We're going to bid for a public plant-protection service that sprays orchards and terraces where tractors can't go. They buy by tender, about 100 sets a year, and a set is a battery-powered spraying drone plus a charging station for two batteries. The crews are two people with a pickup. The tender weighs price against repair in the district, so aim for a mid-priced product with parts that can be swapped one at a time.

The drone carries 30 litres (count it as 30 kg), sprays at least 7 litres a minute and flies 7 minutes on one battery from a full tank. Dry, with its battery in, keep it under 46 kg so two people can lift it. On the pickup it gets 1.1 x 0.8 m of floor and 0.85 m of height. Making it ready, and taking the tank out for washing, must need no tools. It lands full on slopes of 10 degrees, and now and then hard: reckon with 4 g. The crew must know how much liquid is left, and it has to see obstacles and the ground. Expect dust, rain and pesticide everywhere. The service already stocks the battery: 51.8 V, 30 Ah, 11.2 kg, 200 x 118 mm and 271 mm high, with its connector facing down under a nose on one long side. The station should stay within 600 x 350 x 450 mm and fill two batteries in two hours from one 230 V, 16 A outlet.

We're a small machining and sheet-metal shop with a few assemblers. We can pay for about half a dozen outside moulds, no more, and nobody here lays up carbon.

**Design reasoning**

**What has to be lifted, and what has to survive**

I budget 42.4 kg for the dry aircraft with its battery. With 30 kg of liquid it takes off at 72.4 kg, or 710 N. Three cases size the structure: full thrust on every rotor, a 4 g landing with a full tank (2,840 N, about 710 N a foot), and the pull of the spinning blades.

**Four large rotors**

Four rotors carry 178 N each in hover. Six with the same disc area would have 0.89 m propellers instead of 1.09 m, and could get home on five. They would also need two more arms, hinges, latches, motors and controllers, all of which we make or buy a hundred times a year. I take four, although a lost motor then brings the aircraft down. The flight controller must therefore refuse to leave a mapped area kept clear of people, and stay back from its edge by one and a half times the distance that a falling aircraft could still cover. Take 6 m/s, its speed limit, and 10 m above the lowest ground in reach. The controller has half a second to notice the lost motor and shut off the other three, which at hover thrust may meanwhile throw the aircraft 0.9 m sideways and add 3.7 m/s. It then falls for 1.43 s, while the rotors are still slowing over 3 s and their fading thrust may push it another 5.4 m: 3 + 0.9 + 9.7 x 1.43 + 5.4 = 23 m, so it keeps 35 m away. The half second has to be tested, and the buyer still has to be asked whether this will do; if not, it takes six.

Each motor has a 111 x 22 mm stator and turns its propeller directly. At 85 rpm/V it gives 0.112 N m per amp, so the peak of 17 N m takes 151 A, which is all that the 150 A controller has. Peak thrust is 363 N, twice the hover load. Hover with a full tank needs an estimated 8.3 N m. A stack of 18 mm is rated for 8, and would start over its rating until the first litres are sprayed. 22 mm gives 8 x 22 / 18 = 9.8 N m, and I order the motor for at least 9.5 continuous, 14 % over the estimate. The extra 4 mm lie in the free height under the rotor cap, so the motor stands no taller where the rear rotors fold beneath the front arms.

Thrust leaves the shaft through a circlip, the lower 6001 bearing and a shoulder in the motor base. A 165 g blade with its centre of mass 0.23 m out pulls 4.3 kN at 3,200 rpm. An 8 mm bolt shoulder, seated in a hub below and a plate above, takes that in double shear: 4,300 / (2 x 50) = 43 MPa.

**Arms that fold past each other**

The arms are 660 mm from fold pin to rotor, but the front and rear pins are only 504 mm apart. Folded side by side in one plane, the 118 mm motors would widen the package from 0.70 to about 0.93 m, over the limit. So the front arms fold rearward and the rear arms fold forward beneath them. The pins lean 6 degrees and the arms another 3, which leaves the folded tubes parallel, with about 125 mm between them. The lower propellers lie in that space.

The tubes are bought, roll-wrapped carbon, 50 mm outside and 46 inside. At the cross-bolt holes in the socket, 363 N x 0.56 m on a section modulus of 2,970 mm³ gives 68 MPa. Aluminium of the same size would add 0.9 kg over four arms.

**A hinge that stays shut**

Full thrust bends the hinge with 363 x 0.66 = 240 N m. Two bushes 52 mm apart turn that into 4.6 kN each. The pin is 10 mm hardened stainless steel, and where the M6 thread for its retaining screw hollows it, the shear is 93 MPa. The fork and the socket are milled aluminium.

The motor's reaction is the other danger, because its 17 N m acts about the fold axis. At the front, full thrust adds 363 x 0.66 x sin 4.5° = 19 N m the same way, because the pins lean. A threaded collar would hold it, but can be left half tightened. I use a lever with a cam hook that passes centre and squeezes a rubber buffer between the stop faces. The preload is an estimated 25 N m, still to be tested. That is short of the front's 36 N m, so the buffer there must be stiffer or stand prouder. A sprung catch then snaps behind a stud in the lever.

**Two crossbeams and two trusses**

Each pair of hinge forks is bolted into a 40 x 60 x 3 mm aluminium box beam. With the rotor 0.58 m outside the side beam, the crossbeam sees 210 N m. The rear beam is weakest where two 25 mm cable holes meet one section. Its section modulus there is about 5,600 mm³, so the stress is 37 MPa before the holes' own concentration. The side beams are trusses milled from 14 mm plate. They join the crossbeams and carry tank, battery and clips.

**A tank that is weighed, and lifts out**

A fixed tank with a float would be simpler, but it has to be washed in place. Mine stands on four 50 kg load cells. Full, with its pumps, it weighs about 35 kg, and the front pair takes some 64 % of that. A 4 g landing so puts about 45 kg on each front cell, and overload stops close after 0.4 mm. Two ring-pull pins hold it. Pull them, two hoses and one plug, with the arms open, and it lifts out with its pumps.

It is rotomoulded in HDPE, which gives a hollow body from one mould. That process scatters, so the spout locates the manifold and the manifold's screw holes are 7 mm for M5.

**From sump to droplets**

Two impeller pumps each feed one spinning disc under a rear rotor. At 4 L/min and 0.7 bar a pump does 4.7 W of useful work. At 6,000 rpm and 20 % efficiency that is 0.04 N m, against 0.15 rated. Flinging 0.067 kg/s off vanes that end at 32.5 mm takes 0.067 x 1,047 x 0.0325² = 0.074 N m at 10,000 rpm, against 0.1 rated. A check valve at each atomizer stops the tank draining through an idle pump.

**Legs**

Each side has one bow of 25 x 2 mm aluminium tube with two rubber feet. If one leg alone takes 710 N, the front knee, 133 mm from the foot, sees 94 N m and 123 MPa. Two cross tubes tie the bows together.

**Wiring and sensors**

Hover takes about 8.3 x 231 x 4 = 7.7 kW at the shafts, and some 185 A from the battery at 80 % efficiency. The battery drops between flared guides onto a blind-mate socket, but stands on its own foot. Two covered copper bars feed the controllers by 10 mm² pairs through ducts, beams and hinges. Spare lead lies coiled in each tube and pays out as the arm opens. Six radars look forward, aft, down, up and to both sides; with only the first three, nothing would look sideways or up. The side ones are screwed to the side beams, on 4 mm spacers that keep them clear of the cable ducts. The upper one sits on the canopy and leans 13 degrees forward. With camera, flowmeter and the spare 5 V converter they draw up to 2.1 A at 12 V, so that supply gives 3 A. The camera tilts on a 0.1 N m servo, and its 45 g needs under 0.005 N m.

**The charging station**

Two bent loops and two stirrups of 20 mm square steel tube are welded into a frame, with a sheet-metal charger between the bays. Batteries stand on the floor plate. Sockets sit in wells that drain outward. Two 1,500 W modules give each bay 25 A and draw about 14 of the outlet's 16 A.

**Where the moulds go**

Five moulds: tank, foot sleeve, canopy, nose shell and rear cover. The covers are ASA, with bosses and lugs that thermoformed sheet would need bonded on. Clips, leg sockets, guides, lids and manifold are sintered PA12, which needs no tool; those that hold liquid or keep it out are sealed with epoxy. Metal parts are milled, turned, sawn, bent or laser-cut.

**Building and repairing it**

The frame comes first, then legs, power, clips, tank and nose. Each arm is built on the bench and goes in on one pin. A damaged arm leaves the same way once its leads and, at the rear, its hose are freed.

**Check against the brief**

- 30 litres: to be tested by filling the first moulding. Lift is met by estimate, with 2.04 times the take-off weight at peak; continuous motor torque is 1.2 N m over the need at the start.
- 7 L/min: to be tested, with the droplets. Each pump is rated at 8 L/min and has to give 3.5.
- 7 minutes: about 10 by the current above; to be tested.
- 46 kg: 42.4 kg budgeted; to be weighed.
- Packed size: met, about 0.94 x 0.70 x 0.76 m of the 1.1 x 0.8 x 0.85 allowed.
- No tools: met for unfolding and for the tank.
- 10 degree slope: met by estimate. The rear feet are 435 mm apart, and with the centre of mass 0.55 m up it tips at about 22 degrees.
- 4 g landing: to be tested on four feet, missed on two as drawn. Spread over four, the bow's 123 MPa is half the 240 at which 6061-T6 yields; if a slope puts it all on two, 246 bends it. The tube needs a 3 mm wall, for 185. The nylon leg sockets are unproven and have to be calculated.
- Liquid left: to be tested; the load cells weigh the tank.
- Obstacles and ground: to be tested. Radars look ahead, aft, below, above and to both sides; the spinning front rotors reach into what the side ones see. If their echoes hide obstacles, those two must move.
- Dust, rain and pesticide: to be tested on the aircraft. Missed by the station as drawn: its open grille and rear air slots need baffles, and its plain C20 inlet must become a rainproof type.
- Station size: met, 530 x 300 x 396 mm of 600 x 350 x 450.
- Two-hour charge: 30 Ah / 25 A = 1.2 hours plus the taper; to be tested.
- Stocked battery: its size fits, but I assumed its connector, end grooves and latch notches. Measure one before releasing sockets and guides.
- Half a dozen moulds: met, with five.
- Mid price: not costed. Three cover moulds weigh heavily on 100 sets. Parts and our hours must be priced before the bid.
- Parts swapped one at a time: to be tried in the district. Each arm tube is bonded to its socket, so they swap as a pair.

Other trade-offs: two bays cannot keep up with continuous flying, so crews need spare batteries. The rotors have no mechanical brake, and by hand only the radio and the battery's switch stop them; the switch also cuts the current for an electric brake. The speed controllers therefore brake them electrically after landing, and also if the radio drops out on the ground. They are to slow the rotors evenly over 3 s; how hard the folding blades let them brake has to be tested. The battery's switch also lies between the rotors, so a separate radio stop must be added.

Two tests hold up the release:

- how soon the flight controller stops the other motors when one is lost
- how hard the rotors can be braked

design.py (build123d, millimetres) builds the pieces and their assembly, and ends with product, the parts list, where each made piece names the folder of its shop programs. Its other words: bodies: what moves as one, the first standing still; joins: how the copies of a body hold; joints: a tree, each at 0 in the pose drawn; stops: copies that meet at the end of a range; springs: their two ends; cables: drawn only; order: each copy with the way it comes from, and how far; show: about six seconds of the product at work; bends: pressed aside as the other moves; limbs: a latch, tab or flap that bends as part of its piece; carries: the load of its use; yearly: how many are made in a year; spec: the ratings, loads, sizes and flows of such a product; drives: what moves each axis; tools: tool points with their payload; balances: it walks, flies, swims or balances; tolerances: datums, sizes and fits that matter, by piece. Part 1 of 5:

FILE: design.py
"""30 litre spraying quadcopter, folded, with its two-bay charging station. Nose toward -y, port side toward +x."""

import functools
import math
from collections import defaultdict
from contextlib import contextmanager

from build123d import *


# ---- Main sizes
PITCH = 6  # the crossbeams and the fold pins lean forward
FRONT_PIN_X, FRONT_PIN_Y, FRONT_PIN_Z = 212, -234, 541
REAR_PIN_X, PIN_SPACING, PIN_DROP = 232, 491, 149  # the rear pins, along and across the leaning frame
ARM_LENGTH = 660  # fold pin to rotor shaft
ARM_RISE = 3  # the front arms rise from the plane of their fold, and the rear arms drop
FRONT_FOLDED, REAR_FOLDED = 88.5, 89.5  # from straight outboard
ARM_OPEN = 41  # from straight outboard
MOTOR_ROLL = 4.5  # about the tube: the rotor shaft stands upright when the arm is open
FRONT = Pos(0, FRONT_PIN_Y, FRONT_PIN_Z) * Rot(PITCH, 0, 0)
REAR = FRONT * Pos(0, PIN_SPACING, -PIN_DROP)

# ---- Centre frame
BEAM_W, BEAM_H, BEAM_WALL, BOX_EDGE = 40, 60, 3, 0.5  # box section
ROOT_BASE, SPIGOT_LENGTH, SPIGOT_PLAY, LEAD_IN = 46, 45, 0.1, 0.5
ROOT_SEAT, ROOT_SEAT_R = (34.6, 54.6), 5.2  # milled in each end of a crossbeam, beyond the section's tolerance
BOLT_COLUMNS, BOLT_ROW, FRAME_BOLT = (13, 33), 20, 6  # four bolts of class A4-80 a root, from the beam's end
FRONT_END, REAR_END = FRONT_PIN_X - ROOT_BASE, REAR_PIN_X - ROOT_BASE
SIDE_X, SIDE_T, SIDE_TOP = FRONT_END - BOLT_COLUMNS[0], 14, 522
SIDE_IN, SIDE_OUT = SIDE_X - SIDE_T / 2, SIDE_X + SIDE_T / 2
CHORD, STRUT, SIDE_THREADS = 15, 10, (14, 10)
SEAT_Y, KEEL_FRONT = (-150, 130), (-165, 456)  # the level top chord, and where the lower chord begins
TRUSS_NODES = (-160, -112, -58, -4, 50, 104, 158)  # on the lower and the upper chord in turn
LOOM_D, LOOM_X, SIGNAL_X = 25, 96, 78  # cable holes in the crossbeams
GROMMET_BORE, GROMMET_L, GROMMET_LIP = 22, 8, 1.5
DUCT_W, DUCT_H, DUCT_WALL, DUCT_ACCESS, DUCT_Y, DUCT_SCREW_Y = 18, 22, 1.5, 9, (-140, 180), (-90, 120)
CELL_Y, CELL_SCREWS, CELL_H, CELL_TRAVEL = (-116, 66), (-20, -8), 18, 0.4  # load cells, and the gap under their overload stops
FLANK_RADAR, FLANK_GAP = (-110, 484), 4  # the radars that look sideways, and the spacers that hold them clear of the cable ducts

# ---- Fold hinge and latch; x along the open arm, the latch on the -y side
CHEEK_GAP, CHEEK_T, CHEEK_R, HORN_R = 62, 7, 27, 12
CHEEK_TOP = CHEEK_GAP / 2 + CHEEK_T
RIB_DEPTH = 3.5
STOP_Y, STOP_WALL, STOP_END, THROAT, LATCH_GAP, FINGER_X, GAP_R = 29, 8, 62, 35.5, 43, 4, 6.5
PIN_D, PIN_HEAD, CATCH_D, CATCH_HEAD, LEVER_PIN_D, LEVER_PIN_HEAD, HEAD_H = 10, 18, 8, 14, 6, 13, 3
CATCH_AT, LEVER_AT = (76, -46), (98, -37)
CATCH_WALL = STOP_END - CATCH_AT[0]
PIN_THREAD, BUSH_OD, BUSH_L, BUSH_FLANGE, ROLLER = 11, 12, 9, 18, (10.2, 13, 37.5)
EAR_R, EAR_GAP, EAR_TOP = 22, 38, CHEEK_GAP / 2 - 1.1
EAR_ROOT, TUBE_START, SLEEVE_END, SLEEVE_D, SLEEVE_FLAT, RIB_H, CROSS_BOLT_X = 26, 36, 112, 56, 27.5, 30, 100
TONGUE_T, TONGUE_R, TONGUE_FOOT = 12, 7.5, 4.2
LEVER_H, LEVER_SLOT, LEVER_FORK, LEVER_LIFT = 30, 12.7, 37, 75
LEVER_BACK = [(-20, 4), (-34.5, 4), (-35, -4), (-37, -16), (-50, -25), (-47, -30), (-36, -22), (-10, -22), (7, -8)]  # hook, finger tab and back, from its pin
LEVER_CAM = ((-2, 0.8), (0, 0.65), (8, 0.2), (18, 1.1), (28, 2.6))  # at each lift, the room that the hook leaves the rollers: it draws the arm in, and passes centre at 8 degrees
CATCH_ROLLER, STUD_AT, STUD_D = (CATCH_D, 11, 16), (-12, -16), 4
BUFFER_X, BUFFER_D, BUFFER_H, BUFFER_PROUD = 51, 12, 6, 1.5  # the shut latch squeezes it by 1, which preloads the hinge with 25 N m
PAWL_T, PAWL_Z, PAWL_HUB, PAWL_AIM, PAWL_SWING = 3, -5.3, 7, -35, 24  # the safety catch points at the lever's stud
PAWL_HOOK = [(0, -PAWL_HUB), (24, -PAWL_HUB), (26, -4.3), (15.3, 2.6), (14.5, 2.6), (14.5, -2.6), (0, -2.6)]  # along and across its aim
PAWL_TAIL = [(0, PAWL_HUB), (-12, 12.5), (CATCH_WALL, 10.5), (-12.5, 8), (-15, 2), (-18.3, 1.7), (-18, -2), (0, -PAWL_HUB)]  # two horns, which stop on the root's wall
SPRING_WIRE, SPRING_R, SPRING_TURNS, SPRING_PITCH, SPRING_BEND, SPRING_PRELOAD, SPRING_Z = 1.2, 5.2, 3, 1.25, 1.8, 30, -0.4
TUBE_D, TUBE_WALL, TUBE_PAST, TUBE_BORE = 50, 2, 28, 50.1
FRONT_CLIP_AT, REAR_CLIP_AT, FRONT_CLIP_L, REAR_CLIP_L = 215, 225, 70, 40  # along the folded tube
JAW_GAP, JAW_T, JAW_REACH = 60, 8, 25
BUMPER_D, BUMPER_H, BUMPER_AT = 14, 8, 16.5  # each reaches 3 round the tube
FRONT_CLIP_Y, REAR_CLIP_Y = (-36, 30), (30, 62)  # their screws

# ---- Drive unit; origin on the tube's axis under the rotor, x outboard
MOUNT_X, MOUNT_R, BAND_X, BAND_R = (-36, TUBE_PAST), 29, (-16, 8), 30.5
DECK_Z, DECK_T, DECK_W, DECK_WEB = 34, 6, 78, 51
AIR_W, AIR_NOTCH_W, AIR_NOTCH_Y, AIR_NOTCH_Z = 38, 24, 17, 25.5  # the cooling air's way to the motor: a channel along the deck, and a notch in each side
CLOCK_X, CLOCK_FLAT = -4, 30  # a screw through the band into the tube sets the motor's roll
LUG_W, LUG_Z, SLIT, PINCH_X, PINCH_Z = 22, -42, 4, (-25, 17), -35.5
PLATE_SCREWS, PLATE_T, PLATE_SIZE, STALK_SCREW = ((-7, 6.5), (7, -6.5)), 4, (56, 36), (23, 13)
LAMP_SCREWS, LAMP_THREAD, PLATE_THREAD = ((-24, 29.5), (24, 29.5)), 8, 10
MOTOR_D, STATOR_D, STATOR_BORE, STACK_Z, SLOTS, POLES = 118, 111, 84, (9, 31), 36, 42  # 111 x 22 stator
YOKE_BORE, YOKE_Z, AIR_GAP, COIL_HEAD = 115.2, (5, 34.5), 0.3, 4
BASE_BOLT_R, BASE_BOLT_ANGLES, BASE_THREAD = 38, (60, 120, 240, 300), 10
BASE_HOLE_R, BASE_HOLE_ANGLES, BASE_HOLE_D = 28.5, range(30, 360, 60), 22
PHASE_NOTCH_X, PHASE_NOTCH_W, PHASE_PITCH = -44.5, 22, 6.5  # for three phase leads side by side
BEARING_D, BEARING_OD, BEARING_W, BEARING_Z = 12, 28, 8, (4, 28)  # 6001
BEARING_SEAT = BEARING_OD / 2 + 0.01  # the outer rings slide in with retaining compound; only the inner ones are pressed
SPACER_SIZE = (12.2, 16, BEARING_Z[1] - BEARING_Z[0] - BEARING_W)  # between the inner rings, so that the shaft is not pressed in through the balls
BASE_OUTSIDE = [(56, 0), (56, 3), (44, 3), (44, 9), (STATOR_BORE / 2 - 0.02, 9), (STATOR_BORE / 2 - 0.02, 26.5), (41.5, 27), (17, 27), (17, 35.5), (16.5, 36)]
BASE_INSIDE = [(14.4, 0), (BEARING_SEAT, 0.4), (BEARING_SEAT, 12), (12, 12), (12, 28), (BEARING_SEAT, 28), (BEARING_SEAT, 35.6), (14.4, 36)]
CAP_TOP, CAP_UNDER, CAP_PILOT, VENTS, VENT_W, VENT_TOP = 48, 42, 18, 24, 9, 39
CAP_OUTSIDE = [(57.1, 31.5), (YOKE_BORE / 2 - 0.02, 32), (YOKE_BORE / 2 - 0.02, 34.5), (59, 34.5), (59, 41), (42, CAP_TOP), (CAP_PILOT / 2 - 0.03, CAP_TOP), (CAP_PILOT / 2 - 0.03, 49.6), (8.6, 50)]
CAP_INSIDE = [(55, 31.5), (55, 39.5), (48, CAP_UNDER), (5, CAP_UNDER), (5, 50)]
CLIP_GROOVE = (11.5, 2.9, 4)  # DIN 471 for 12: diameter, from, to
SHAFT_OUTSIDE = [(5.5, 0.6), (6.005, 1.1), (6.005, 36), (8, 36), (8, CAP_UNDER), (5.015, CAP_UNDER), (5.015, 49.3), (4.6, 49.7)]
HUB_T, HUB_W, BOSS_H, BLADE_BOLT, HUB_SCREW, PROP_PLATE_T = 13, 36, 12, 36, 11, 4
SHOULDER_D, SHOULDER_SEAT = 8, 4  # the blade bolt's shoulder fits in hub and plate, and carries the blade's pull in double shear
SHOULDER_POSITION = 0.02  # the zone that each of those seats is bored within, so that both bolts go in
BLADE_T, BLADE_ROOT, BLADE_HOLE, PROP_D, SPLAY = 9.8, 17, 8.2, 1092, 1
BLADE_PLAY = BOSS_H - BLADE_T - 2  # under the lower washer, which its O-ring lifts
FRICTION_GROOVE = (13.8, 22.2, 1.4)  # inside, outside and depth, for an O-ring 14 x 2 under each blade
FRONT_ROTOR_TURN, REAR_ROTOR_TURN = 5, 4
# from the bolt, chord, pitch angle, thickness, leading edge from the blade's axis, height
BLADE_ROWS = [(19, 33, 0, 9.4, 16.5, 0), (40, 46, 12, 9, 18, 0), (75, 68, 22, 8.5, 21, 1), (120, 78, 21, 8, 23, 2), (190, 75, 17, 7, 23, 3),
              (280, 64, 13, 5.5, 21, 4), (380, 52, 11, 4.2, 17, 4), (455, 40, 10, 3.2, 12, 2), (492, 30, 9, 2.6, 6, -2), (PROP_D / 2 - BLADE_BOLT, 17, 9, 2, -2, -6)]
ESC_X, ESC_W, ESC_Z, ESC_BANDS, ESC_EAR, BAND_W = (-166, -64), 54, (18, 66), (-148, -102), 33, 16
ESC_SLOT = (-150, -104)  # in the tube, for the leads
SLACK_X, SLACK_PITCH, SLACK_TURNS, SLACK_R = 165, 110, 2.25, {"hose": 12, "power": 16, "signal": 19.5}  # the spare length in each tube
LAMP_L, LAMP_D, LAMP_T, HOSE_X = 20, 48, 7, 36

# ---- Atomizer; origin under the nozzle plate
STALK_D, STALK_END, POT_TOP, POT_FLOOR, POT_END, POT_D = 27, -108, -128, -180, -196, 44
STALK_FLANGE, LINER_D, LINER_WALL, LINER_TOP, LINER_HOLE = 10, 20, 2, -4, (-54, 12)  # a bonded tube makes the stalk too stiff for the rotor to shake
POT_RIB_R, POT_RIB_D, FEED_TOP, FEED_D = 24, 9, -136, 19
VALVE_D, VALVE_L = 10, 22  # the stem of the anti-drip valve
SPINNER_D, SPINNER_L, SPINNER_SCREW, SPINDLE_D = 35, 42, 12.5, 6
DISC_D, DISC_TOP, DISC_BOTTOM, DISC_VANES = 72, -199, -213, 18

# ---- Landing gear
LEG_D, LEG_WALL, LEG_BEND, FOOT_D, FOOT_BORE, FOOT_L = 25, 2, 45, 44, 24.4, 36
ARCH_Z, ARCH_SPLAY = 142, 6.5
ARCH_FRONT, ARCH_REAR, HEEL_Y, TOE_Y = (216, -135, ARCH_Z), (199, 150, ARCH_Z), (-262, 258), (-392, 366)
KNEES, LEG_TOPS = ((214, -450, 172), (186, 370, 125)), ((146, -266, 492), (146, 270, 385))
FOOT_Y, CROSS_Z, CROSS_D, CROSS_WALL, CROSS_SHORT = (-314, 300), (105, 110), 22, 1.5, 24
TEE_SCREWS, TEE_REACH, TEE_H, TEE_SEAT, TEE_GAP = (19.5, 42), 56, 16.5, 13.5, 1
LEG_SOCKET_L, LEG_BOLT_AT, SADDLE_T = 52, 32, 7
LIMITER_BORE, LIMITER_D, LIMITER_HEAD = 6.4, 11, 14  # steel sleeves carry the frame bolts' force through the nylon saddles

# ---- Covers: corners of the port half, before their edges are rounded
COVER_EDGE, COVER_WALL, COVER_BLEND = 4.5, 2.5, 1.5  # the blend is the radius of their inside corners
BOSS_BLEND, SHELF_BLEND = 1.25, 0.6  # where a boss or well, and a shelf, meets the wall
NOSE_BODY = [(58, -420, 594), (173, -379, 591), (197, -335, 591), (199, -181, 591), (56, -414, 620), (170, -374, 612), (191, -331, 615), (193, -184.5, 614), (62, -230, 671), (62, -190, 655),
             (56, -392, 499), (140, -376, 502), (172, -371, 514), (196, -328, 511), (198, -181, 511), (56, -181, 499)]
NOSE_SPINE = [(48, -439, 591), (44, -430, 625), (61, -229, 673), (63, -229, 591), (46, -396, 497), (53, -290, 497), (73, -412, 598), (64, -408, 620)]
SEAM_AT, SEAM_LEAN, SEAM, CANOPY_RIM = (0, -443, 591), 8, [(51, 0), (72, 5), (176, -9.5), (202, -16), (260, -16)], 591
SEAM_GAP, CHIN_END, CHIN_SILL, HINGE_WINDOW_Y = 0.5, -313, 522, -324
RIM_Y = -335  # from here aft the seam runs level, out of line with the nose shell's way from its mould
NOTCH, NOTCH_W, NOTCH_EDGE = [(-450, 583), (-394, 534), (-302, 534), (-302, 470), (-450, 470)], (82, 75), 3.5
CONE_AT, CONE_Z, CONE_D, SCOOP_D, SCOOP_EDGE = (149, -242), (622, 663), (46, 33), (50, 96), 2.5
CANOPY_SCREWS = [((1, 0, 4), 15, 6), ((1, 2, 5), 26, 6)]  # the three corners of a facet of the skirt, and how far along and up it
LUG_T, LUG_INSERT_D, CHIN_PULL = 3, 4, 7  # the nose shell's lugs with inserts behind those screws, and the slope at which it leaves its mould
CHIN_AFT = Vector(0, 1, 0).rotate(Axis.X, CHIN_PULL)
TAIL = [(175, 247, 470), (172, 249, 522), (70, 254, 543), (70, 330, 535), (176, 345, 440), (173, 403, 440), (171, 398, 470), (161, 393, 492), (60, 415, 500), (60, 425, 440)]  # its rear
TAIL_RIM, TAIL_SCREWS = [(200, 485), (345, 485), (356, 446), (480, 446)], ((122, 0, BEAM_H / 2), (66, 108, -9))

# ---- Tank and lids
TANK_EDGE, TANK_WALL, TANK_LEDGE = 14, 3.5, SIDE_TOP + CELL_H
TANK_BELLY = [(116, -155, 559), (159, -129, 559), (159, 95, 559), (116, -155, 623), (159, -125, 616), (159, 95, 608), (159, -88, 654), (159, 33, 654), (108, 95, 638), (108, -116, 668), (108, 64, 670),
              (40, -149, 654), (24, -108, 692), (16, -60, 701), (16, 40, 701)]
BELLY_EDGE, NECK_BLEND, TANK_BLEND = 19, 5, 3
TANK_SUMP = [(112, -162, 580), (126, -140, 580), (126, 98, 580), (112, -162, 400), (126, -140, 400), (126, 98, 392), (104, -158, 342), (116, -89, 334)]
TANK_WELL = [(106, -159.5, 370), (118, -89, 370), (100, -156, 320), (110, -89, 324), (72, -144, 269), (72, -89, 269)]
GROOVE = [(6, -186, 300), (14, -182, 520), (14, -230, 520), (6, -230, 300)]  # down the sump's front
KEY_X, KEY_Y, KEY_Z, KEY_EDGE, KEY_PLAY = (150, 182), (34, 48), (549.5, 554.5), 9, 3  # a key on each side drops into a fork on the front arm clip
FORK_T, FORK_START, KEY_PIN_X, KEY_PIN_D = 6, -53, 185, 5  # with the two ring-pull pins out, the tank lifts straight out
FORK_Y, KEY_PIN_Z = (KEY_Y[0] - KEY_EDGE - KEY_PLAY, KEY_Y[1] + KEY_EDGE + KEY_PLAY), KEY_Z[1] + KEY_EDGE + KEY_PLAY + KEY_PIN_D / 2
NECK_AT, NECK_TILT, NECK_SIZE, NECK_R, NECK_L, MOUTH, MOUTH_R = (119, -16, 729), 10, (114, 164), 26, 80, (86, 136), 18
SPOUT_Z, SPOUT_D, SPOUT_END, SPOUT_BORE, SPOUT_RING = 276, 36, -45, 26, (27, 3.5, 2.7)  # the O-ring's bore, cord and recess
OUTLET_Y, OUTLET_SCREWS, OUTLET_FLANGE = TANK_WELL[-1][1] + TANK_EDGE, ((34, 277), (34, 303)), (84, 248, 311, 7)  # the manifold's flange: width, bottom, top and thickness
OUTLET_HOLE = 7  # the spout locates the manifold; these holes, under large washers, take up the rotomoulding's scatter
TANK_INSERT = (5, 6, 10)  # thread, outside and length, in blind bosses that stay dry
COLLAR_SIZE, COLLAR_Z, COLLAR_SCREWS = (124, 174), (-11, 3), (48, 40)
GASKET_T, GASKET_SET, GASKET_W = 3, 2, 10  # foam between neck and collar: free, squeezed, and its width
LID_SIZE, LID_Z, LID_R, LID_WALL, LID_POCKET, LID_SWING = (134, 184), (1, 18), 35, 2.5, (38, 112), 100
TAB_BEND, TAB_BARB, TAB_UNDERCUT = 6.5, 2.2, 10  # the seal's push draws the undercut barb further in
LID_PIN_AT, LID_LUG = (99, 6), 30
SEAL_T, SEAL_SET, SEAL_W, VENT_AT = 4, 2.9, 3, (28, -69)  # soft sponge, which pushes back with about 45 N

# ---- Pumps
PUMP_Y, PUMP_Z, PUMP_TURN, PUMP_SEAT, PUMP_EAR, PUMP_OUTLET = -18, 238, 35, 26, 36, (13, 16)
PUMPS = Pos(0, PUMP_Y, PUMP_Z) * Rot(PUMP_TURN, 0, 0)
STRAINER_Z, STRAINER_BUSH, METER_Y, METER_SCREW = 212, (24, 30, 12), (74, 118), 12
SOUNDER_AT, SOUNDER_SCREW = (0, -132, 245), 26  # the height radar
PAYLOAD_AT, PAYLOAD_SIZE, PAYLOAD_SCREW = (-64, *SOUNDER_AT[1:]), (24, 30, 22), 9  # the one plug that is pulled to take the tank out

# ---- Nose equipment, in the front crossbeam's frame
SHEET_T, SHEET_BEND = 3, 3
TRAY_Z = BEAM_H / 2 + SHEET_T
TRAY_SCREWS, CHIN_SCREWS, PILLAR_AT = ((108, -9), (108, 9)), ((70, -132), (115, -116)), (85, -38)
TRAY_SLOT, TRAY_SLOT_Y = (76, 16), -38  # for the sensors' leads
PILLAR_L, INSERT_D, INSERT_L, CHIN_SHELF = 70, 5, 8, ((-108, 65, 123, 2.6), (-200, 62, 126, 5.6))
BOARD_SIZE, BOARD_R, BOARD_HOLES, BOARD_T, BOARD_Y, BOARD_Z = (112, 66), 3, (51.5, 28.5), 1.6, 10, 7  # the hub board hangs in its case
HUB_ROOM, HUB_WALL, HUB_EARS, HUB_EAR_H = 11.5, 2, (67, 33), 5
CASE_SEAL_T, CASE_SEAL_SET, CASE_SEAL_W = 3, 2, 4  # foam under the hub case, the bus cover and the charger's hood: free, squeezed, and its width
PLUG_SIZES, PLUG_H = {2: (8.2, 7.1), 3: (8.5, 9.1), 4: (8.5, 11.1), 6: (13, 10), 8: (12.7, 11.9)}, 16  # JST JWPF sealed headers by their poles
INLET_WIRES = ((52, 3.6), (52, -3.6))  # the hub board's supply leads, plus and minus
# The poles key the plugs: 2 and 6 carry the battery's voltage, 3 only signals, 4 carry 12 V and 8 carry 5 V. Plugs that fit each other have supply and ground on the same pins
PLUGS = {"front starboard ESC": (-39, 25.5, 3), "rear starboard ESC": (-26, 25.5, 3), "rear radar": (-13, 25.5, 4), "load cells": (13, 25.5, 8), "rear port ESC": (27, 25.5, 3), "front port ESC": (39, 25.5, 3),
         "receiver": (-42.5, -25.5, 2), "payload sensors": (-31.5, -25.5, 4), "headlamp": (-18, -25.5, 6), "front radar": (-4.5, -25.5, 4), "camera": (7, -25.5, 4),
         "controller bus": (22, -25.5, 8), "controller outputs": (38, -25.5, 8), "port pump": (-47, 8.5, 6), "starboard pump": (-47, -8.5, 6),
         "port radar": (20, 0, 4), "starboard radar": (-20, 0, 4), "roof radar": (0, 0, 4)}  # x, y and poles
PILOT_Y, PILOT_FEET, DAMPER_H, DAMPER_STUD, RECEIVER_AT = -107, (30, 19), 10, 8, (-72, -100)  # flight controller and receiver
BRACKET_Y, BRACKET_SCREWS = -77, ((48, -58), (-4, -58), (-56, -58), (-106, -58))
BRACKET_LINE = [(-50, BEAM_H / 2 - SHEET_T / 2), (BRACKET_Y + SHEET_T / 2, BEAM_H / 2 - SHEET_T / 2), (BRACKET_Y + SHEET_T / 2, -183)]
RADAR_SIZE, RADAR_Z, RADAR_SCREWS, RADAR_MOUNT = (150, 128, 24), -105, (66, 54), (45, 40)
HEADLAMP_AT, HEADLAMP_SCREW, TIE_SCREW = (-104, -130), 12, (-88, -22)  # the headlamp's lead is tied behind the last
GIMBAL_SCREWS, CAMERA_AT = (22, -176), (0, -114, -238)

# ---- Battery bay and power distribution
BATTERY_SIZE, BATTERY_CAP, BATTERY_NOSE, BATTERY_GROOVE = (200, 118, 271), 215, (100, 45, 227), (21, 5.5)
HANDLE_Y = 14
BATTERY_AT, SOCKET_OFF, SOCKET_SIZE, SOCKET_SCREW = (0, 181, 335), 88, (70, 26, 25), 42
GUIDE_SCREWS, GUIDE_H, GUIDE_FLARE = ((150, 430), (208, 424), (156, 502)), (180, 205), 9  # the guides are straight up to the first height, and flare out to the second
LATCH_Y, LATCH_W, LATCH_T, LATCH_ROOT, LATCH_Z, LATCH_BARB, LATCH_PADDLE = 25, 24, 6, 120, 190, 4, 250  # 12 N on the paddle frees the battery
LATCH_REACH, LATCH_TRAVEL, LATCH_BEND = 24, 4.2, 4
SOCKET_GAP, SOCKET_FUNNEL = 1, 3  # the battery stands on its foot, never on its socket
PEDESTAL_SCREW = 60
SHELF_LINE = [(BEAM_W / 2 + SHEET_T / 2, 26), (BEAM_W / 2 + SHEET_T / 2, -10.5), (122, -10.5), (122, -56)]
SHELF_TOP, SHELF_W, SHELF_SCREWS = -9, 156, ((25, 14), (62, 14))
BUS_Y, BUS_SIZE, BUS_STUDS, BUS_SCREW, BUS_BLOCK_H = (48, 80), (148, 18, 5), (-51, -34, -17, 0, 17, 34, 51), 68, 10
BARRELS = {"Cable lug": (8, 10), "Motor lug": (6.5, 10), "Hub lug": (4, 10), "Hub fuse": (10, 22)}  # diameter and length
BUS_INSIDE, BUS_ROOM, BUS_WALL = (151, 65), 13, 11  # under the bus cover
BLOCK_SCREWS, TAIL_RADAR_Z = (40, 64), -46

# ---- Charging station; x along its front, y to its rear
STATION = Pos(693, -98, 0) * Rot(0, 0, 32)
STATION_AWAY = 650
SQUARE, SQUARE_WALL, SQUARE_EDGE = 20, 1.5, 1.5
STATION_W, STATION_D, STATION_H, LOOP_BEND = 530, 290, 396, 40
POST_X, STIRRUP_X, STIRRUP_Z, STIRRUP_BEND, RAIL_Z = (STATION_W - SQUARE) / 2, 123, 304, 36, 66
FLOOR_Z, FLOOR_T, SKIN_T, SKIN_BEND = RAIL_Z + SQUARE / 2, 2, 1.2, 2
BAY_X, PANEL_Z, PANEL_SCREWS = 181, (128, 300), (31, 240, 270)
CASE_W, CASE_H, SLOPE = 224, 324, ((0, 252), (45, 324))
HOOD_LINE = [(SKIN_T / 2, FLOOR_Z + 1), (SKIN_T / 2, SLOPE[0][1]), (SLOPE[1][0], CASE_H - SKIN_T / 2), (STATION_D - SKIN_T / 2, CASE_H - SKIN_T / 2), (STATION_D - SKIN_T / 2, FLOOR_Z + 1)]
CHEEK_X, CHEEK_FLANGE, CHEEK_FLANGE_TOP = CASE_W / 2 - 1.6, 14, 244
CHEEK_LINE = [(-CHEEK_FLANGE, 1.5 * SKIN_T), (0, 1.5 * SKIN_T), (0, STATION_D - 1.5 * SKIN_T), (-CHEEK_FLANGE, STATION_D - 1.5 * SKIN_T)]
HOOD_SCREW_X, HOOD_SCREW_Z = CHEEK_X - 9, (86, 232)
GRILLE_Z, GRILLE_ROWS, GRILLE_PITCH, GRILLE_HOLE = 150, 17, (19, 8.4), (6.4, 6.8, 2.2)  # pairs of triangles: width, height, web
WELL_X, WELL_W, WELL_WALL, WELL_FLOOR = 74, 108, 4, 4  # under each notch in the hood; rain and spray drain outward
WELL_Z = FLOOR_Z + BATTERY_NOSE[2] - SOCKET_GAP - SOCKET_SIZE[2]
SOCKET_SHELF_Z = WELL_Z - WELL_FLOOR
MODULE_SIZE, MODULE_X, MODULE_SCREWS = (88, 210, 150), 46, (30, 85)
APRON_Z = 232  # the lower edge of the control panel
BEZEL_SIZE, SCREEN_SIZE, SCREEN_X, KEYS_X, BEZEL_SCREWS = (220, 78, 8), (74, 46), -22, 56, (96, 22)
INLET_AT, INLET_SCREW = (0, 240), 21  # IEC 60320 C20
HOOD_EARTH_X, FRAME_EARTH_Y, TAG_T = 44, 45, 0.8  # earth studs, on bare metal

# ---- Standard parts
COARSE = {3: 0.5, 4: 0.7, 5: 0.8, 6: 1.0}
CLEAR = {3: 3.4, 4: 4.5, 5: 5.5, 6: 6.6}
LARGE_WASHERS = {3: (3.2, 9, 0.8), 5: (5.3, 15, 1), 6: (6.4, 18, 1.6)}  # ISO 7093
SUB = Mode.SUBTRACT
UP, DOWN = (0, 0, 1), (0, 0, -1)


# ======== Features


def block(x0, x1, y0, y1, z0, z1, r=0, mode=Mode.ADD):
    """A box between these faces, its upright edges rounded by r."""
    box = Solid.make_box(abs(x1 - x0), abs(y1 - y0), abs(z1 - z0), Plane((min(x0, x1), min(y0, y1), min(z0, z1))))
    add(box.fillet(r, box.edges().filter_by(Axis.Z)) if r else box, mode=mode)


def slab(size, z0, z1, r=0, mode=Mode.ADD):
    """A box of this length and width, centred on the z axis."""
    block(-size[0] / 2, size[0] / 2, -size[1] / 2, size[1] / 2, z0, z1, r, mode)


def post(at, way, d, length, mode=Mode.ADD):
    add(Solid.make_cylinder(d / 2, length, Plane(at, z_dir=way)), mode=mode)


def bore(at, way, d, depth):
    post(at, way, d, depth, SUB)


def lead_in(at, way, d):
    """The chamfer at the mouth of a bore."""
    add(Solid.make_cone(d / 2 + LEAD_IN, d / 2, LEAD_IN, Plane(at, z_dir=way)), mode=SUB)


def tapped(at, way, m, depth):
    """A blind metric thread, drilled three pitches deeper."""
    bore(at, way, m, depth)
    bore(at, way, m - COARSE[m], depth + 3 * COARSE[m])


def spun(points):
    """The solid that these (radius, z) sweep about the z axis."""
    return Solid.revolve(Face(Wire.make_polygon([(r, 0, z) for r, z in points])), 360, Axis.Z)


def faceted(corners, edge, paired=True):
    """A convex body through these corners and their images in x, grown all round by its edge radius."""
    with BuildPart() as body:
        ConvexPolyhedron([(s * x, y, z) for x, y, z in corners for s in ((1, -1) if paired else (1,))])
        offset(amount=edge)
    return body.part.solid()


def folded(line, thickness, radius):
    """The section of a sheet that is bent along this middle line, with this inside radius."""
    with BuildSketch() as section:
        with BuildLine():
            FilletPolyline(*line, radius=radius + thickness / 2)
        trace(line_width=thickness)
    return section.sketch


def other_hand(part, about=Plane.YZ):
    with BuildPart() as mirrored:
        add(part.mirror(about))
    return mirrored.part


def both(points):
    """These points and their images in x."""
    return [(s * p[0], *p[1:]) for p in points for s in (1, -1)]


def four(x, y):
    return [(i * x, j * y) for i in (1, -1) for j in (1, -1)]


def polar(r, angle):
    return r * math.cos(math.radians(angle)), r * math.sin(math.radians(angle))


def point(frame, *xyz):
    return (frame * Pos(*xyz)).position


def heading(frame, *xyz):
    return (point(frame, *xyz) - frame.position).normalized()


def facing(at, z, x=None):
    return Location(Plane(at, x_dir=x, z_dir=z))


def hinge_frame(side, end):
    """At a fold pin (side 1 is port, end -1 is the front): x outboard, y the way the arm folds."""
    beam, x = (FRONT, FRONT_PIN_X) if end < 0 else (REAR, REAR_PIN_X)
    return beam * facing((side * x, 0, 0), (0, 0, -side * end), (side, 0, 0))


def knuckle_frame(side, end):
    """At a fold pin, x along the folded arm."""
    return hinge_frame(side, end) * Rot(0, 0, FRONT_FOLDED if end < 0 else REAR_FOLDED)


def tube_frame(side, end):
    return knuckle_frame(side, end) * Rot(0, -side * ARM_RISE, 0)


def motor_frame(side, end):
    """On the tube's axis under the rotor: x outboard, z up the rotor shaft."""
    return tube_frame(side, end) * Pos(ARM_LENGTH, 0, 0) * Rot((0 if side * end < 0 else 180) - side * MOTOR_ROLL, 0, 0)


# ======== Centre frame


def crossbeam(end):
    with BuildPart() as beam:
        with BuildSketch(Plane.YZ):
            RectangleRounded(BEAM_W, BEAM_H, BOX_EDGE)
            Rectangle(BEAM_W - 2 * BEAM_WALL, BEAM_H - 2 * BEAM_WALL, mode=SUB)
        extrude(amount=end, both=True)
        for x, z in [p for column in BOLT_COLUMNS for p in four(end - column, BOLT_ROW)]:
            bore((x, -BEAM_W / 2, z), (0, 1, 0), CLEAR[FRAME_BOLT], BEAM_W)
        for s in (1, -1):
            with BuildSketch(Plane.YZ.offset(s * end)):
                RectangleRounded(*ROOT_SEAT, ROOT_SEAT_R)
            extrude(amount=-s * (SPIGOT_LENGTH + 1), mode=SUB)
            bore((s * LOOM_X, 0, -BEAM_H / 2), UP, LOOM_D, BEAM_WALL)
    return beam.part


def make_front_crossbeam():
    with BuildPart() as beam:
        add(crossbeam(FRONT_END))
        for s in (1, -1):
            bore((s * SIGNAL_X, 0, BEAM_H / 2), DOWN, LOOM_D, BEAM_WALL)
        for x, y in both(TRAY_SCREWS):
            bore((x, y, BEAM_H / 2), DOWN, 3, BEAM_WALL)
    return beam.part


def make_rear_crossbeam():
    with BuildPart() as beam:
        add(crossbeam(REAR_END))
        for s in (1, -1):
            bore((s * LOOM_X, BEAM_W / 2, 0), (0, -1, 0), LOOM_D, BEAM_WALL)
            for x in (PEDESTAL_SCREW, TAIL_SCREWS[0][0]):
                bore((s * x, 0, BEAM_H / 2), DOWN, 3, BEAM_WALL)
        for x, z in both(SHELF_SCREWS):
            bore((x, BEAM_W / 2, z), (0, -1, 0), 3, BEAM_WALL)
    return beam.part


def side_view(frame, y, z):
    return tuple(point(frame, 0, y, z))[1:]


KEEL_REAR = side_view(REAR, -BEAM_W / 2, -BEAM_H / 2)
KEEL_ANGLE = math.degrees(math.atan2(KEEL_REAR[1] - KEEL_FRONT[1], KEEL_REAR[0] - KEEL_FRONT[0]))


def keel(y):
    """Height of the side beam's lower edge."""
    return KEEL_FRONT[1] + (y - KEEL_FRONT[0]) * math.tan(math.radians(KEEL_ANGLE))


FRONT_CLIP_SCREWS = [(y, SIDE_TOP - CHORD / 2) for y in FRONT_CLIP_Y]
REAR_CLIP_SCREWS = [(y, keel(y) + CHORD / 2) for y in REAR_CLIP_Y]
DUCT_SCREWS = [(y - DUCT_Y[0]) / math.cos(math.radians(KEEL_ANGLE)) for y in DUCT_SCREW_Y]


def make_side_beam():
    """A Warren truss, lying flat: x is aft, y is up."""
    nodes = [(y, SIDE_TOP - CHORD + STRUT / 2 if k % 2 else keel(y) + CHORD - STRUT / 2) for k, y in enumerate(TRUSS_NODES)]
    windows = [nodes[k:k + 3] for k in range(len(nodes) - 2)] + [[nodes[-2], nodes[-1], (222, 468)], [nodes[0], nodes[1], (-186, 512)]]
    aft = (*polar(1, PITCH), 0)
    with BuildPart() as beam:
        with BuildSketch() as outline:
            Polygon(side_view(FRONT, BEAM_W / 2, -BEAM_H / 2), KEEL_FRONT, KEEL_REAR, side_view(REAR, -BEAM_W / 2, BEAM_H / 2), (SEAT_Y[1], SIDE_TOP), (SEAT_Y[0], SIDE_TOP),
                    side_view(FRONT, 42, BEAM_H / 2), side_view(FRONT, BEAM_W / 2, BEAM_H / 2), align=None)
            fillet(outline.vertices().sort_by_distance((SEAT_Y[0], SIDE_TOP, 0))[0], 12)
        extrude(amount=SIDE_T / 2, both=True)
        for corners in windows:
            with BuildSketch() as window:
                Polygon(*corners, align=None)
                offset(amount=-STRUT / 2, kind=Kind.INTERSECTION)
                fillet(window.vertices(), 5.5)
            extrude(amount=SIDE_T / 2, both=True, mode=SUB)
        for z in (BOLT_ROW, -BOLT_ROW):
            tapped((*side_view(FRONT, BEAM_W / 2, z), 0), aft, FRAME_BOLT, SIDE_THREADS[0])
            tapped((*side_view(REAR, -BEAM_W / 2, z), 0), -Vector(aft), FRAME_BOLT, SIDE_THREADS[0])
        for y in [cell + screw for cell in CELL_Y for screw in CELL_SCREWS]:
            tapped((y, SIDE_TOP, 0), (0, -1, 0), 4, SIDE_THREADS[1])
        for y in DUCT_SCREW_Y:
            tapped((y, keel(y), 0), (*polar(1, 90 + KEEL_ANGLE), 0), 4, SIDE_THREADS[1])
        for y, z in FRONT_CLIP_SCREWS + REAR_CLIP_SCREWS:
            bore((y, z, -SIDE_T / 2), UP, 4, SIDE_T)
        for y, z in [*GUIDE_SCREWS, *[(FLANK_RADAR[0], FLANK_RADAR[1] + s * SOUNDER_SCREW) for s in (1, -1)]]:
            bore((y, z, -SIDE_T / 2), UP, CLEAR[4], SIDE_T)
    return beam.part


def make_cable_duct():
    length = DUCT_Y[1] - DUCT_Y[0]
    with BuildPart() as duct:
        with BuildSketch(Plane.YZ):
            RectangleRounded(DUCT_W, DUCT_H, BOX_EDGE)
            Rectangle(DUCT_W - 2 * DUCT_WALL, DUCT_H - 2 * DUCT_WALL, mode=SUB)
        extrude(amount=length)
        for along in DUCT_SCREWS:
            bore((along, 0, DUCT_H / 2), DOWN, CLEAR[4], DUCT_WALL)
            bore((along, 0, -DUCT_H / 2), UP, DUCT_ACCESS, DUCT_WALL)  # for the screw and the driver
    return duct.part


def make_grommet():
    """Its lip lies on z = 0."""
    r = LOOM_D / 2
    with BuildPart() as grommet:
        add(spun([(GROMMET_BORE / 2, GROMMET_LIP), (r + GROMMET_LIP, GROMMET_LIP), (r + GROMMET_LIP, 0), (r, 0), (r, 0.8 - GROMMET_L), (r - 0.5, -GROMMET_L), (GROMMET_BORE / 2, -GROMMET_L)]))
    return grommet.part


def make_limiter():
    with BuildPart() as sleeve:
        add(spun([(LIMITER_BORE / 2, 1), (LIMITER_HEAD / 2, 1), (LIMITER_HEAD / 2, 0), (LIMITER_D / 2, 0), (LIMITER_D / 2, -SADDLE_T), (LIMITER_BORE / 2, -SADDLE_T)]))
    return sleeve.part


def make_load_cell():
    with BuildPart() as cell:
        block(-6, 6, -27, -2, 0, 12)
        block(-6, 6, -2, 27, 2, 12)
        block(-6, 6, 17, 27, CELL_TRAVEL, 2)  # it lands on the side beam in a hard touchdown
        bore((-6, 7, 7), (1, 0, 0), 7, 12)
        post((0, 20, 12), UP, 11, 2)
        block(-8, 8, 0, 34, 14, CELL_H)  # a shoe that spreads the tank's weight
        for y in CELL_SCREWS:
            bore((0, y, 0), UP, CLEAR[4], 12)
    return cell.part


# ======== Fold hinge


def make_hinge_root():
    """A fork on a spigot that goes into the crossbeam. Its wall is the open arm's stop."""
    toward_beam = Rot(0, 0, ARM_OPEN)
    shoulder = [tuple(point(toward_beam, -ROOT_BASE, y, 0))[:2] for y in (BEAM_W / 2 + 2, -BEAM_W / 2 - 6)]
    pockets = [[(10, -13), (56, -36), (12, -36)], [(-12, -9), (3, -16), (4, -46), (-24, -38)], [(14, -42), (60, -42), (60, -51), (14, -50)]]
    with BuildPart() as root:
        with BuildSketch() as cheek:
            Polygon(*shoulder, Vector(CATCH_AT) + polar(HORN_R, -95), Vector(CATCH_AT) + polar(HORN_R, 49), polar(CHEEK_R, 49), polar(CHEEK_R, 137), align=None)
            Circle(CHEEK_R)
            with Locations(CATCH_AT):
                Circle(HORN_R)
        extrude(amount=CHEEK_TOP, both=True)
        for x, gap, y, depth in ((-THROAT, CHEEK_GAP, -STOP_Y, -70), (FINGER_X, LATCH_GAP, -STOP_Y - STOP_WALL, 40), (STOP_END, LATCH_GAP, 0, 70)):
            with BuildSketch(Plane.XZ.offset(-y)):
                with Locations((x, 0)):
                    RectangleRounded(160, gap, GAP_R, align=(Align.MIN, Align.CENTER))
            extrude(amount=depth, mode=SUB)
        for z in (CHEEK_TOP - RIB_DEPTH, -CHEEK_TOP):
            with BuildSketch(Plane.XY.offset(z)) as ribs:
                for corners in pockets:
                    Polygon(*corners, align=None)
                fillet(ribs.vertices(), 2.5)
            extrude(amount=RIB_DEPTH, mode=SUB)
        with Locations(toward_beam):
            wide, high = [(size - SPIGOT_PLAY) / 2 for size in ROOT_SEAT]
            tip = -ROOT_BASE - SPIGOT_LENGTH
            spigot = Solid.make_box(SPIGOT_LENGTH, 2 * wide, 2 * high, Plane((tip, -wide, -high)))
            spigot = spigot.fillet(ROOT_SEAT_R + 0.3, spigot.edges().filter_by(Axis.X))
            add(spigot.chamfer(LEAD_IN, None, spigot.edges().group_by(Axis.X)[0]))
            bore((tip, 0, 0), (1, 0, 0), LOOM_D, -tip - 14)
            for column in BOLT_COLUMNS:
                for z in (BOLT_ROW, -BOLT_ROW):
                    bore((-ROOT_BASE - column, -wide, z), (0, 1, 0), CLEAR[FRAME_BOLT], 2 * wide)
        bore((0, 0, -CHEEK_TOP), UP, PIN_D, 2 * CHEEK_TOP)
        bore((*CATCH_AT, -CHEEK_TOP), UP, CATCH_D, 2 * CHEEK_TOP)
        bore((BUFFER_X, -STOP_Y, 0), (0, -1, 0), BUFFER_D + 2, BUFFER_H - BUFFER_PROUD)  # with room for the buffer to bulge
    return root.part


def arm_socket(hand):
    """The tube's sleeve, along x, with two ears for the fold pin and a tongue for the latch lever."""
    knuckle = Plane(Rot(0, hand * ARM_RISE, 0))
    (x, y), r = LEVER_AT, SLEEVE_D / 2
    tangent = 180 - math.degrees(math.atan2(RIB_H / 2, STOP_Y) + math.acos(r / math.hypot(RIB_H / 2, STOP_Y)))
    with BuildPart() as socket:
        with BuildSketch(knuckle):
            Circle(EAR_R)
            Rectangle(TUBE_START + 5, 2 * EAR_R, align=(Align.MIN, Align.CENTER))
        extrude(amount=EAR_TOP, both=True)
        block(-30, EAR_ROOT, -30, 30, -EAR_GAP / 2, EAR_GAP / 2, mode=SUB)
        block(TUBE_START, 60, -30, 30, -40, 40, mode=SUB)
        with BuildSketch(Plane.YZ.offset(TUBE_START)):
            Circle(r)
            Polygon(polar(r, tangent), (-STOP_Y, RIB_H / 2), (-STOP_Y, -RIB_H / 2), polar(r, -tangent), align=None)
            Rectangle(70, 2 * SLEEVE_FLAT, mode=Mode.INTERSECT)
        extrude(amount=SLEEVE_END - TUBE_START)
        with BuildSketch(knuckle):
            with Locations(LEVER_AT):
                Circle(TONGUE_R)
                Rectangle(2 * TONGUE_R, -y - STOP_Y, align=(Align.CENTER, Align.MIN))
            with Locations((x, -STOP_Y)):
                Rectangle(2 * TONGUE_R + 2 * TONGUE_FOOT, TONGUE_FOOT, align=(Align.CENTER, Align.MAX))
            with Locations(*[(x + s * (TONGUE_R + TONGUE_FOOT), -STOP_Y - TONGUE_FOOT) for s in (1, -1)]):
                Circle(TONGUE_FOOT, mode=SUB)
        extrude(amount=TONGUE_T / 2, both=True)
        bore((TUBE_START, 0, 0), (1, 0, 0), TUBE_BORE, 80)
        lead_in((SLEEVE_END, 0, 0), (-1, 0, 0), TUBE_BORE)
        bore((EAR_ROOT, 0, 0), (1, 0, 0), EAR_GAP - 2, 12)
        bore((CROSS_BOLT_X, 0, -30), UP, CLEAR[5], 60)
        with Locations(Location(knuckle)):
            bore((0, 0, -EAR_TOP), UP, BUSH_OD, 2 * EAR_TOP)
            bore((*LEVER_AT, -TONGUE_T / 2), UP, LEVER_PIN_D, TONGUE_T)
    return socket.part


def make_port_arm_socket():
    return arm_socket(1)


def make_starboard_arm_socket():
    return arm_socket(-1)


def make_latch_lever():
    """A forked cam hook. Past centre, the buffer's push holds its heel on the socket's rib; lifted, its tail stops there."""
    catch = Vector(CATCH_AT) - Vector(LEVER_AT)
    reach, angle, rib = catch.length, math.degrees(math.atan2(catch.Y, catch.X)) % 360, -LEVER_AT[1] - STOP_Y
    tail = tuple(Vector(7, rib).rotate(Axis.Z, -LEVER_LIFT))[:2]
    with BuildPart() as lever:
        with BuildSketch() as outline:
            Polygon(*LEVER_BACK, tail, polar(rib - 0.3, 90 - LEVER_LIFT), (0, rib - 0.3), (-9, rib), (-12, rib), align=None)
            fillet([outline.vertices().sort_by_distance(LEVER_BACK[k])[0] for k in (3, 6)], 4.2)
            fillet([outline.vertices().sort_by_distance(LEVER_BACK[k])[0] for k in (4, 5, 7)], 2)
            Circle(rib - 0.3)
            with BuildLine():
                flank = Spline(*[polar(reach + room, angle - lift) for lift, room in LEVER_CAM])
            with BuildLine():
                throat = CenterArc((0, 0), reach - 0.3, angle - 45, 47)
            SlotArc(flank, CATCH_ROLLER[1], mode=SUB)
            SlotArc(throat, CATCH_ROLLER[1], mode=SUB)
            Circle(LEVER_PIN_D / 2, mode=SUB)
            with Locations(STUD_AT):
                Circle(STUD_D / 2, mode=SUB)
        extrude(amount=LEVER_H / 2, both=True)
        block(-LEVER_FORK, 20, -30, 20, -LEVER_SLOT / 2, LEVER_SLOT / 2, mode=SUB)
    return lever.part


def make_safety_catch():
    """It turns on the catch pin, and snaps behind the stud of the shut lever. A thumb on its nose frees the lever."""
    with BuildPart() as pawl:
        with BuildSketch():
            Circle(PAWL_HUB)
            Polygon(*PAWL_HOOK, align=None, rotation=PAWL_AIM)
            Polygon(*PAWL_TAIL, align=None)
            Circle(CATCH_D / 2 + 0.1, mode=SUB)
        extrude(amount=PAWL_T)
    return pawl.part


def spring_leg(tip, way):
    """The angle at which a leg to this tip leaves the coil."""
    return math.degrees(math.atan2(tip.Y, tip.X) + way * math.acos(SPRING_R / tip.length))


# From the catch pin: one leg lies on the root's wall, and the other is hooked over the safety catch
SPRING_TIPS = Vector(CATCH_WALL - 5, -STOP_Y - STOP_WALL - CATCH_AT[1] - SPRING_WIRE / 2), Vector(10, -PAWL_HUB - SPRING_WIRE / 2).rotate(Axis.Z, PAWL_AIM)
SPRING_LEAVES = spring_leg(SPRING_TIPS[0], -1), spring_leg(SPRING_TIPS[1], 1)
SPRING_WRAP = 360 * SPRING_TURNS + SPRING_LEAVES[0] - SPRING_LEAVES[1]
SPRING_TOP = SPRING_Z + SPRING_PITCH * SPRING_WRAP / 360
FIXED_LEG = [(*tuple(SPRING_TIPS[0])[:2], SPRING_TOP), (*polar(SPRING_R, SPRING_LEAVES[0]), SPRING_TOP)]
HOOKED_LEG = [(*polar(SPRING_R, SPRING_LEAVES[1]), SPRING_Z), *[(*tuple(SPRING_TIPS[1])[:2], z) for z in (SPRING_Z, PAWL_Z)]]


def make_catch_spring():
    half = SPRING_WIRE / 2 + 0.05
    with BuildPart() as spring:
        add(ring(2 * (SPRING_R - half), 2 * (SPRING_R + half), SPRING_TOP - SPRING_Z + 2 * half, top=SPRING_TOP + half))
        fixed = Vector(FIXED_LEG[1]) - Vector(FIXED_LEG[0])
        post(FIXED_LEG[0], fixed, SPRING_WIRE, fixed.length)
        with BuildLine() as leg:
            FilletPolyline(*HOOKED_LEG, radius=SPRING_BEND)
        with BuildSketch(Plane(HOOKED_LEG[0], z_dir=Vector(HOOKED_LEG[1]) - Vector(HOOKED_LEG[0]))):
            Circle(SPRING_WIRE / 2)
        sweep(path=leg.wire())
    return spring.part


def make_stop_buffer():
    with BuildPart() as buffer:
        post((0, 0, 0), UP, BUFFER_D, BUFFER_H)
    return buffer.part


# diameter, head, grip and the retaining screw of the three pins
PINS = {"hinge": (PIN_D, PIN_HEAD, 2 * CHEEK_TOP, 6), "catch": (CATCH_D, CATCH_HEAD, 2 * CHEEK_TOP, 5), "lever": (LEVER_PIN_D, LEVER_PIN_HEAD, LEVER_H, 3)}


def pin_outline(d, head, grip, m):
    r = d / 2 - 0.02
    return [(r - 0.5, 0.1 - grip), (r, 0.6 - grip), (r, 0), (head / 2, 0), (head / 2, HEAD_H - 0.8), (head / 2 - 0.8, HEAD_H)]


def headed_pin(d, head, grip, m):
    outline = pin_outline(d, head, grip, m)
    with BuildPart() as pin:
        with BuildSketch(Plane.XZ):
            Polygon((0, outline[0][1]), *outline, (0, HEAD_H), align=None)
        revolve(axis=Axis.Z)
        tapped((0, 0, outline[0][1]), UP, m, PIN_THREAD)
    return pin.part


def make_hinge_pin():
    return headed_pin(*PINS["hinge"])


def make_catch_pin():
    return headed_pin(*PINS["catch"])


def make_lever_pin():
    return headed_pin(*PINS["lever"])


def make_pin_sleeve():
    """The cables slide round it as the arm folds.."""
    return ring(*ROLLER)


def make_hinge_bush():
    with BuildPart() as bush:
        add(spun([(PIN_D / 2, 1), (BUSH_FLANGE / 2, 1), (BUSH_FLANGE / 2, 0), (BUSH_OD / 2, 0), (BUSH_OD / 2, 1.6 - BUSH_L), (BUSH_OD / 2 - 0.2, 1 - BUSH_L), (PIN_D / 2, 1 - BUSH_L)]))
    return bush.part

def make_arm_tube():
    with BuildPart() as tube:
        with BuildSketch(Plane.YZ.offset(TUBE_START)):
            Circle(TUBE_D / 2)
            Circle(TUBE_D / 2 - TUBE_WALL, mode=SUB)
        extrude(amount=ARM_LENGTH + TUBE_PAST - TUBE_START)
        bore((CROSS_BOLT_X, 0, -TUBE_D), UP, CLEAR[5], 2 * TUBE_D)
        for s in (1, -1):
            bore((ARM_LENGTH + CLOCK_X, 0, 0), Vector(0, s, 0).rotate(Axis.X, -s * MOTOR_ROLL), 4.1, TUBE_D)  # for the motor mount's screw, on a port and on a starboard arm
        block(ARM_LENGTH + ESC_SLOT[0], ARM_LENGTH + ESC_SLOT[1], -12, 12, 0, TUBE_D, 11, SUB)
    return tube.part


def clip_frame(end, side=1):
    """On the folded tube: x along it, y inboard, z across the jaws."""
    return tube_frame(side, end) * Pos(FRONT_CLIP_AT if end < 0 else REAR_CLIP_AT, 0, 0)


def jaws(length):
    """Two jaws on a back, which the folded tube stops against; rubber bumpers keep it in."""
    back, half = TUBE_D / 2, JAW_GAP / 2
    with BuildPart() as clip:
        with BuildSketch(Plane.YZ):
            Polygon((-JAW_REACH, half), (12, half), (back, 13), (back, -13), (12, -half), (-JAW_REACH, -half), (-JAW_REACH, -half - JAW_T + 2), (15, -half - JAW_T), (back + JAW_T, -16),
                    (back + JAW_T, 16), (15, half + JAW_T), (-JAW_REACH, half + JAW_T - 2), align=None)
        extrude(amount=length / 2, both=True)
        with BuildSketch():
            Polygon((-length / 2, 40), (-length / 2, 14), (-10, -JAW_REACH), (10, -JAW_REACH), (length / 2, 14), (length / 2, 40), align=None)
        extrude(amount=50, both=True, mode=Mode.INTERSECT)
    return clip.part


@functools.cache
def make_port_front_clip():
    with BuildPart() as clip:
        with BuildSketch(Plane.XZ.offset(-FORK_START)):
            Polygon((SIDE_OUT, 506), (SIDE_OUT + 6, 506), (SIDE_OUT + 6, 524), (188, 528), (200, 536), (200, 548), (191, 558), (190, 576), (180, 576), (180, 537), (SIDE_OUT, 533), align=None)
        extrude(amount=FORK_START - FORK_Y[1] - FORK_T)
        with Locations(clip_frame(-1)):
            add(jaws(FRONT_CLIP_L))
            post((-60, 0, 0), (1, 0, 0), TUBE_D - 0.01, 120, SUB)
        block(170, KEY_X[1] + KEY_EDGE + KEY_PLAY, *FORK_Y, TANK_LEDGE - 1, KEY_PIN_Z + 10, mode=SUB)  # the fork for the tank's key
        bore((KEY_PIN_X, FORK_Y[0] - FORK_T - 6, KEY_PIN_Z), (0, 1, 0), KEY_PIN_D + 0.3, 60)
        bore((KEY_PIN_X, FORK_Y[0] - FORK_T, KEY_PIN_Z), (0, -1, 0), KEY_PIN_D + 1.6, 6)  # where the pin's ball springs out
        for y, z in FRONT_CLIP_SCREWS:
            bore((SIDE_OUT, y, z), (1, 0, 0), CLEAR[4], 6)
    return clip.part


def make_starboard_front_clip():
    return other_hand(make_port_front_clip())


def make_tank_pin():
    """A detent pin: its ball stands out behind the fork."""
    grip = FORK_Y[1] - FORK_Y[0] + 2 * FORK_T
    with BuildPart() as pin:
        add(spun([(0, -grip - 5), (KEY_PIN_D / 2 - 0.5, -grip - 5), (KEY_PIN_D / 2, -grip - 4.5), (KEY_PIN_D / 2, 0), (4, 0), (4, 6), (0, 6)]))
        with Locations((KEY_PIN_D / 2 - 0.7, 0, -grip - 1.4)):
            Sphere(1.3)
        with Locations((0, 0, 14)):
            Torus(11, 0.9, rotation=(0, 90, 0))
    return pin.part


@functools.cache
def make_port_rear_clip():
    at, (y0, y1) = clip_frame(1).position, REAR_CLIP_Y
    low = keel(y0)
    with BuildPart() as clip:
        with BuildSketch(Plane.XZ.offset(8 - y0)):
            Polygon((SIDE_OUT, low + 16), (SIDE_OUT, low - 6), (SIDE_OUT + 4, low - 6), (SIDE_OUT + 6, low - 2), (SIDE_OUT + 6, low + 16), align=None)
        extrude(amount=y0 - y1 - 16)
        with BuildSketch(Plane.XZ.offset(-y0 - 7)):
            Polygon((SIDE_OUT + 3, low + 16), (SIDE_OUT + 3, low - 5), (at.X - 28, at.Z - 14), (at.X - 28, at.Z + 14), (at.X - 18, at.Z + 25), align=None)
        extrude(amount=y0 - y1 + 14)
        with Locations(clip_frame(1)):
            add(jaws(REAR_CLIP_L))
        with Locations(Pos(SIDE_X, y0, low) * Rot(KEEL_ANGLE, 0, 0)):
            slab((DUCT_W + 1, 120), -DUCT_H, 0.5, mode=SUB)  # clears the duct
        for y, z in REAR_CLIP_SCREWS:
            bore((SIDE_OUT, y, z), (1, 0, 0), CLEAR[4], 6)
    return clip.part


def make_starboard_rear_clip():
    return other_hand(make_port_rear_clip())


# ======== Landing gear


def heel(arch, y):
    run = math.hypot(y - arch[1], ARCH_Z - FOOT_D / 2)
    return arch[0] + run * math.tan(math.radians(ARCH_SPLAY)), y, FOOT_D / 2


HEELS = heel(ARCH_FRONT, HEEL_Y[0]), heel(ARCH_REAR, HEEL_Y[1])
TOES = [(x, y, z) for (x, _, z), y in zip(HEELS, TOE_Y)]
BOW = [LEG_TOPS[0], KNEES[0], TOES[0], HEELS[0], ARCH_FRONT, ARCH_REAR, HEELS[1], TOES[1], KNEES[1], LEG_TOPS[1]]


def leg_frame(k, side=1):
    """At the top of a bow's front (0) or rear (1) leg: z down the leg, x outboard."""
    top, knee = [Vector(side * x, y, z) for x, y, z in (LEG_TOPS[k], KNEES[k])]
    down = (knee - top).normalized()
    return facing(top, down, (Vector(1, 0, 0) - down * down.X) * side)


def tee_frame(k, side=1):
    """Where a cross tube's axis meets the bow: x inboard along the cross tube, y up the bow."""
    low, high = Vector(HEELS[k]), Vector((ARCH_FRONT, ARCH_REAR)[k])
    at, up = low + (high - low) * ((CROSS_Z[k] - low.Z) / (high.Z - low.Z)), high - low
    return facing((side * at.X, at.Y, at.Z), Vector(-side, 0, 0).cross(up), (-side, 0, 0))


@functools.cache
def make_port_bow():
    with BuildPart() as bow:
        with BuildLine() as path:
            FilletPolyline(*BOW, radius=LEG_BEND)
        with BuildSketch(Plane(leg_frame(0))):
            Circle(LEG_D / 2)
            Circle(LEG_D / 2 - LEG_WALL, mode=SUB)
        sweep(path=path.wire())
        with Locations(leg_frame(0), leg_frame(1)):
            bore((-LEG_D, 0, LEG_BOLT_AT), (1, 0, 0), CLEAR[5], 2 * LEG_D)
    return bow.part


def make_starboard_bow():
    return other_hand(make_port_bow())


def cross_tube_half(k):
    return round(tee_frame(k).position.X - CROSS_SHORT)


def cross_tube(k):
    with BuildPart() as tube:
        with BuildSketch(Plane.YZ):
            Circle(CROSS_D / 2)
            Circle(CROSS_D / 2 - CROSS_WALL, mode=SUB)
        extrude(amount=cross_tube_half(k), both=True)
        for s in (1, -1):
            bore((s * (tee_frame(k).position.X - TEE_SCREWS[1]), 0, -CROSS_D), UP, CLEAR[4], 2 * CROSS_D)
    return tube.part


def make_front_cross_tube():
    return cross_tube(0)


def make_rear_cross_tube():
    return cross_tube(1)


@functools.cache
def tee_half():
    """Half of a clamp between the bow and a cross tube."""
    along = Vector(*polar(1, 90 - ARCH_SPLAY), 0)
    with BuildPart() as tee:
        post(along * -20, along, 2 * TEE_H, 40)
        post((0, 0, 0), (1, 0, 0), CROSS_D + 8, TEE_REACH)
        add(faceted([(2, 17, 0), (2, 17, 13.5), (-2, -17, 0), (-2, -17, 13.5), (28, 13, 0), (28, -13, 0), (28, 8, 13), (28, -8, 13), (48, 5, 12), (48, -5, 12), (48, 11, 0), (48, -11, 0)], 2, False))
        block(-30, 70, -30, 30, -20, TEE_GAP / 2, mode=SUB)
        bore(along * -30, along, LEG_D, 60)
        bore((CROSS_SHORT - 0.6, 0, 0), (1, 0, 0), CROSS_D, 40)
    return tee.part


def tee(hand, screwed):
    """The half that takes the screws' heads, or the one that they cut their thread in."""
    with BuildPart() as half:
        add(tee_half() if hand > 0 else tee_half().mirror(Plane.XZ))
        for x in TEE_SCREWS:
            if screwed:
                post((x, 0, 12), UP, 9.5, 7)
                bore((x, 0, 0), UP, 3.2, 20)
            else:
                bore((x, 0, 0), UP, CLEAR[4], 20)
                bore((x, 0, TEE_SEAT), UP, 9, 6)
    return half.part


def make_upper_tee():
    return tee(1, False)


def make_lower_tee():
    return tee(-1, True)
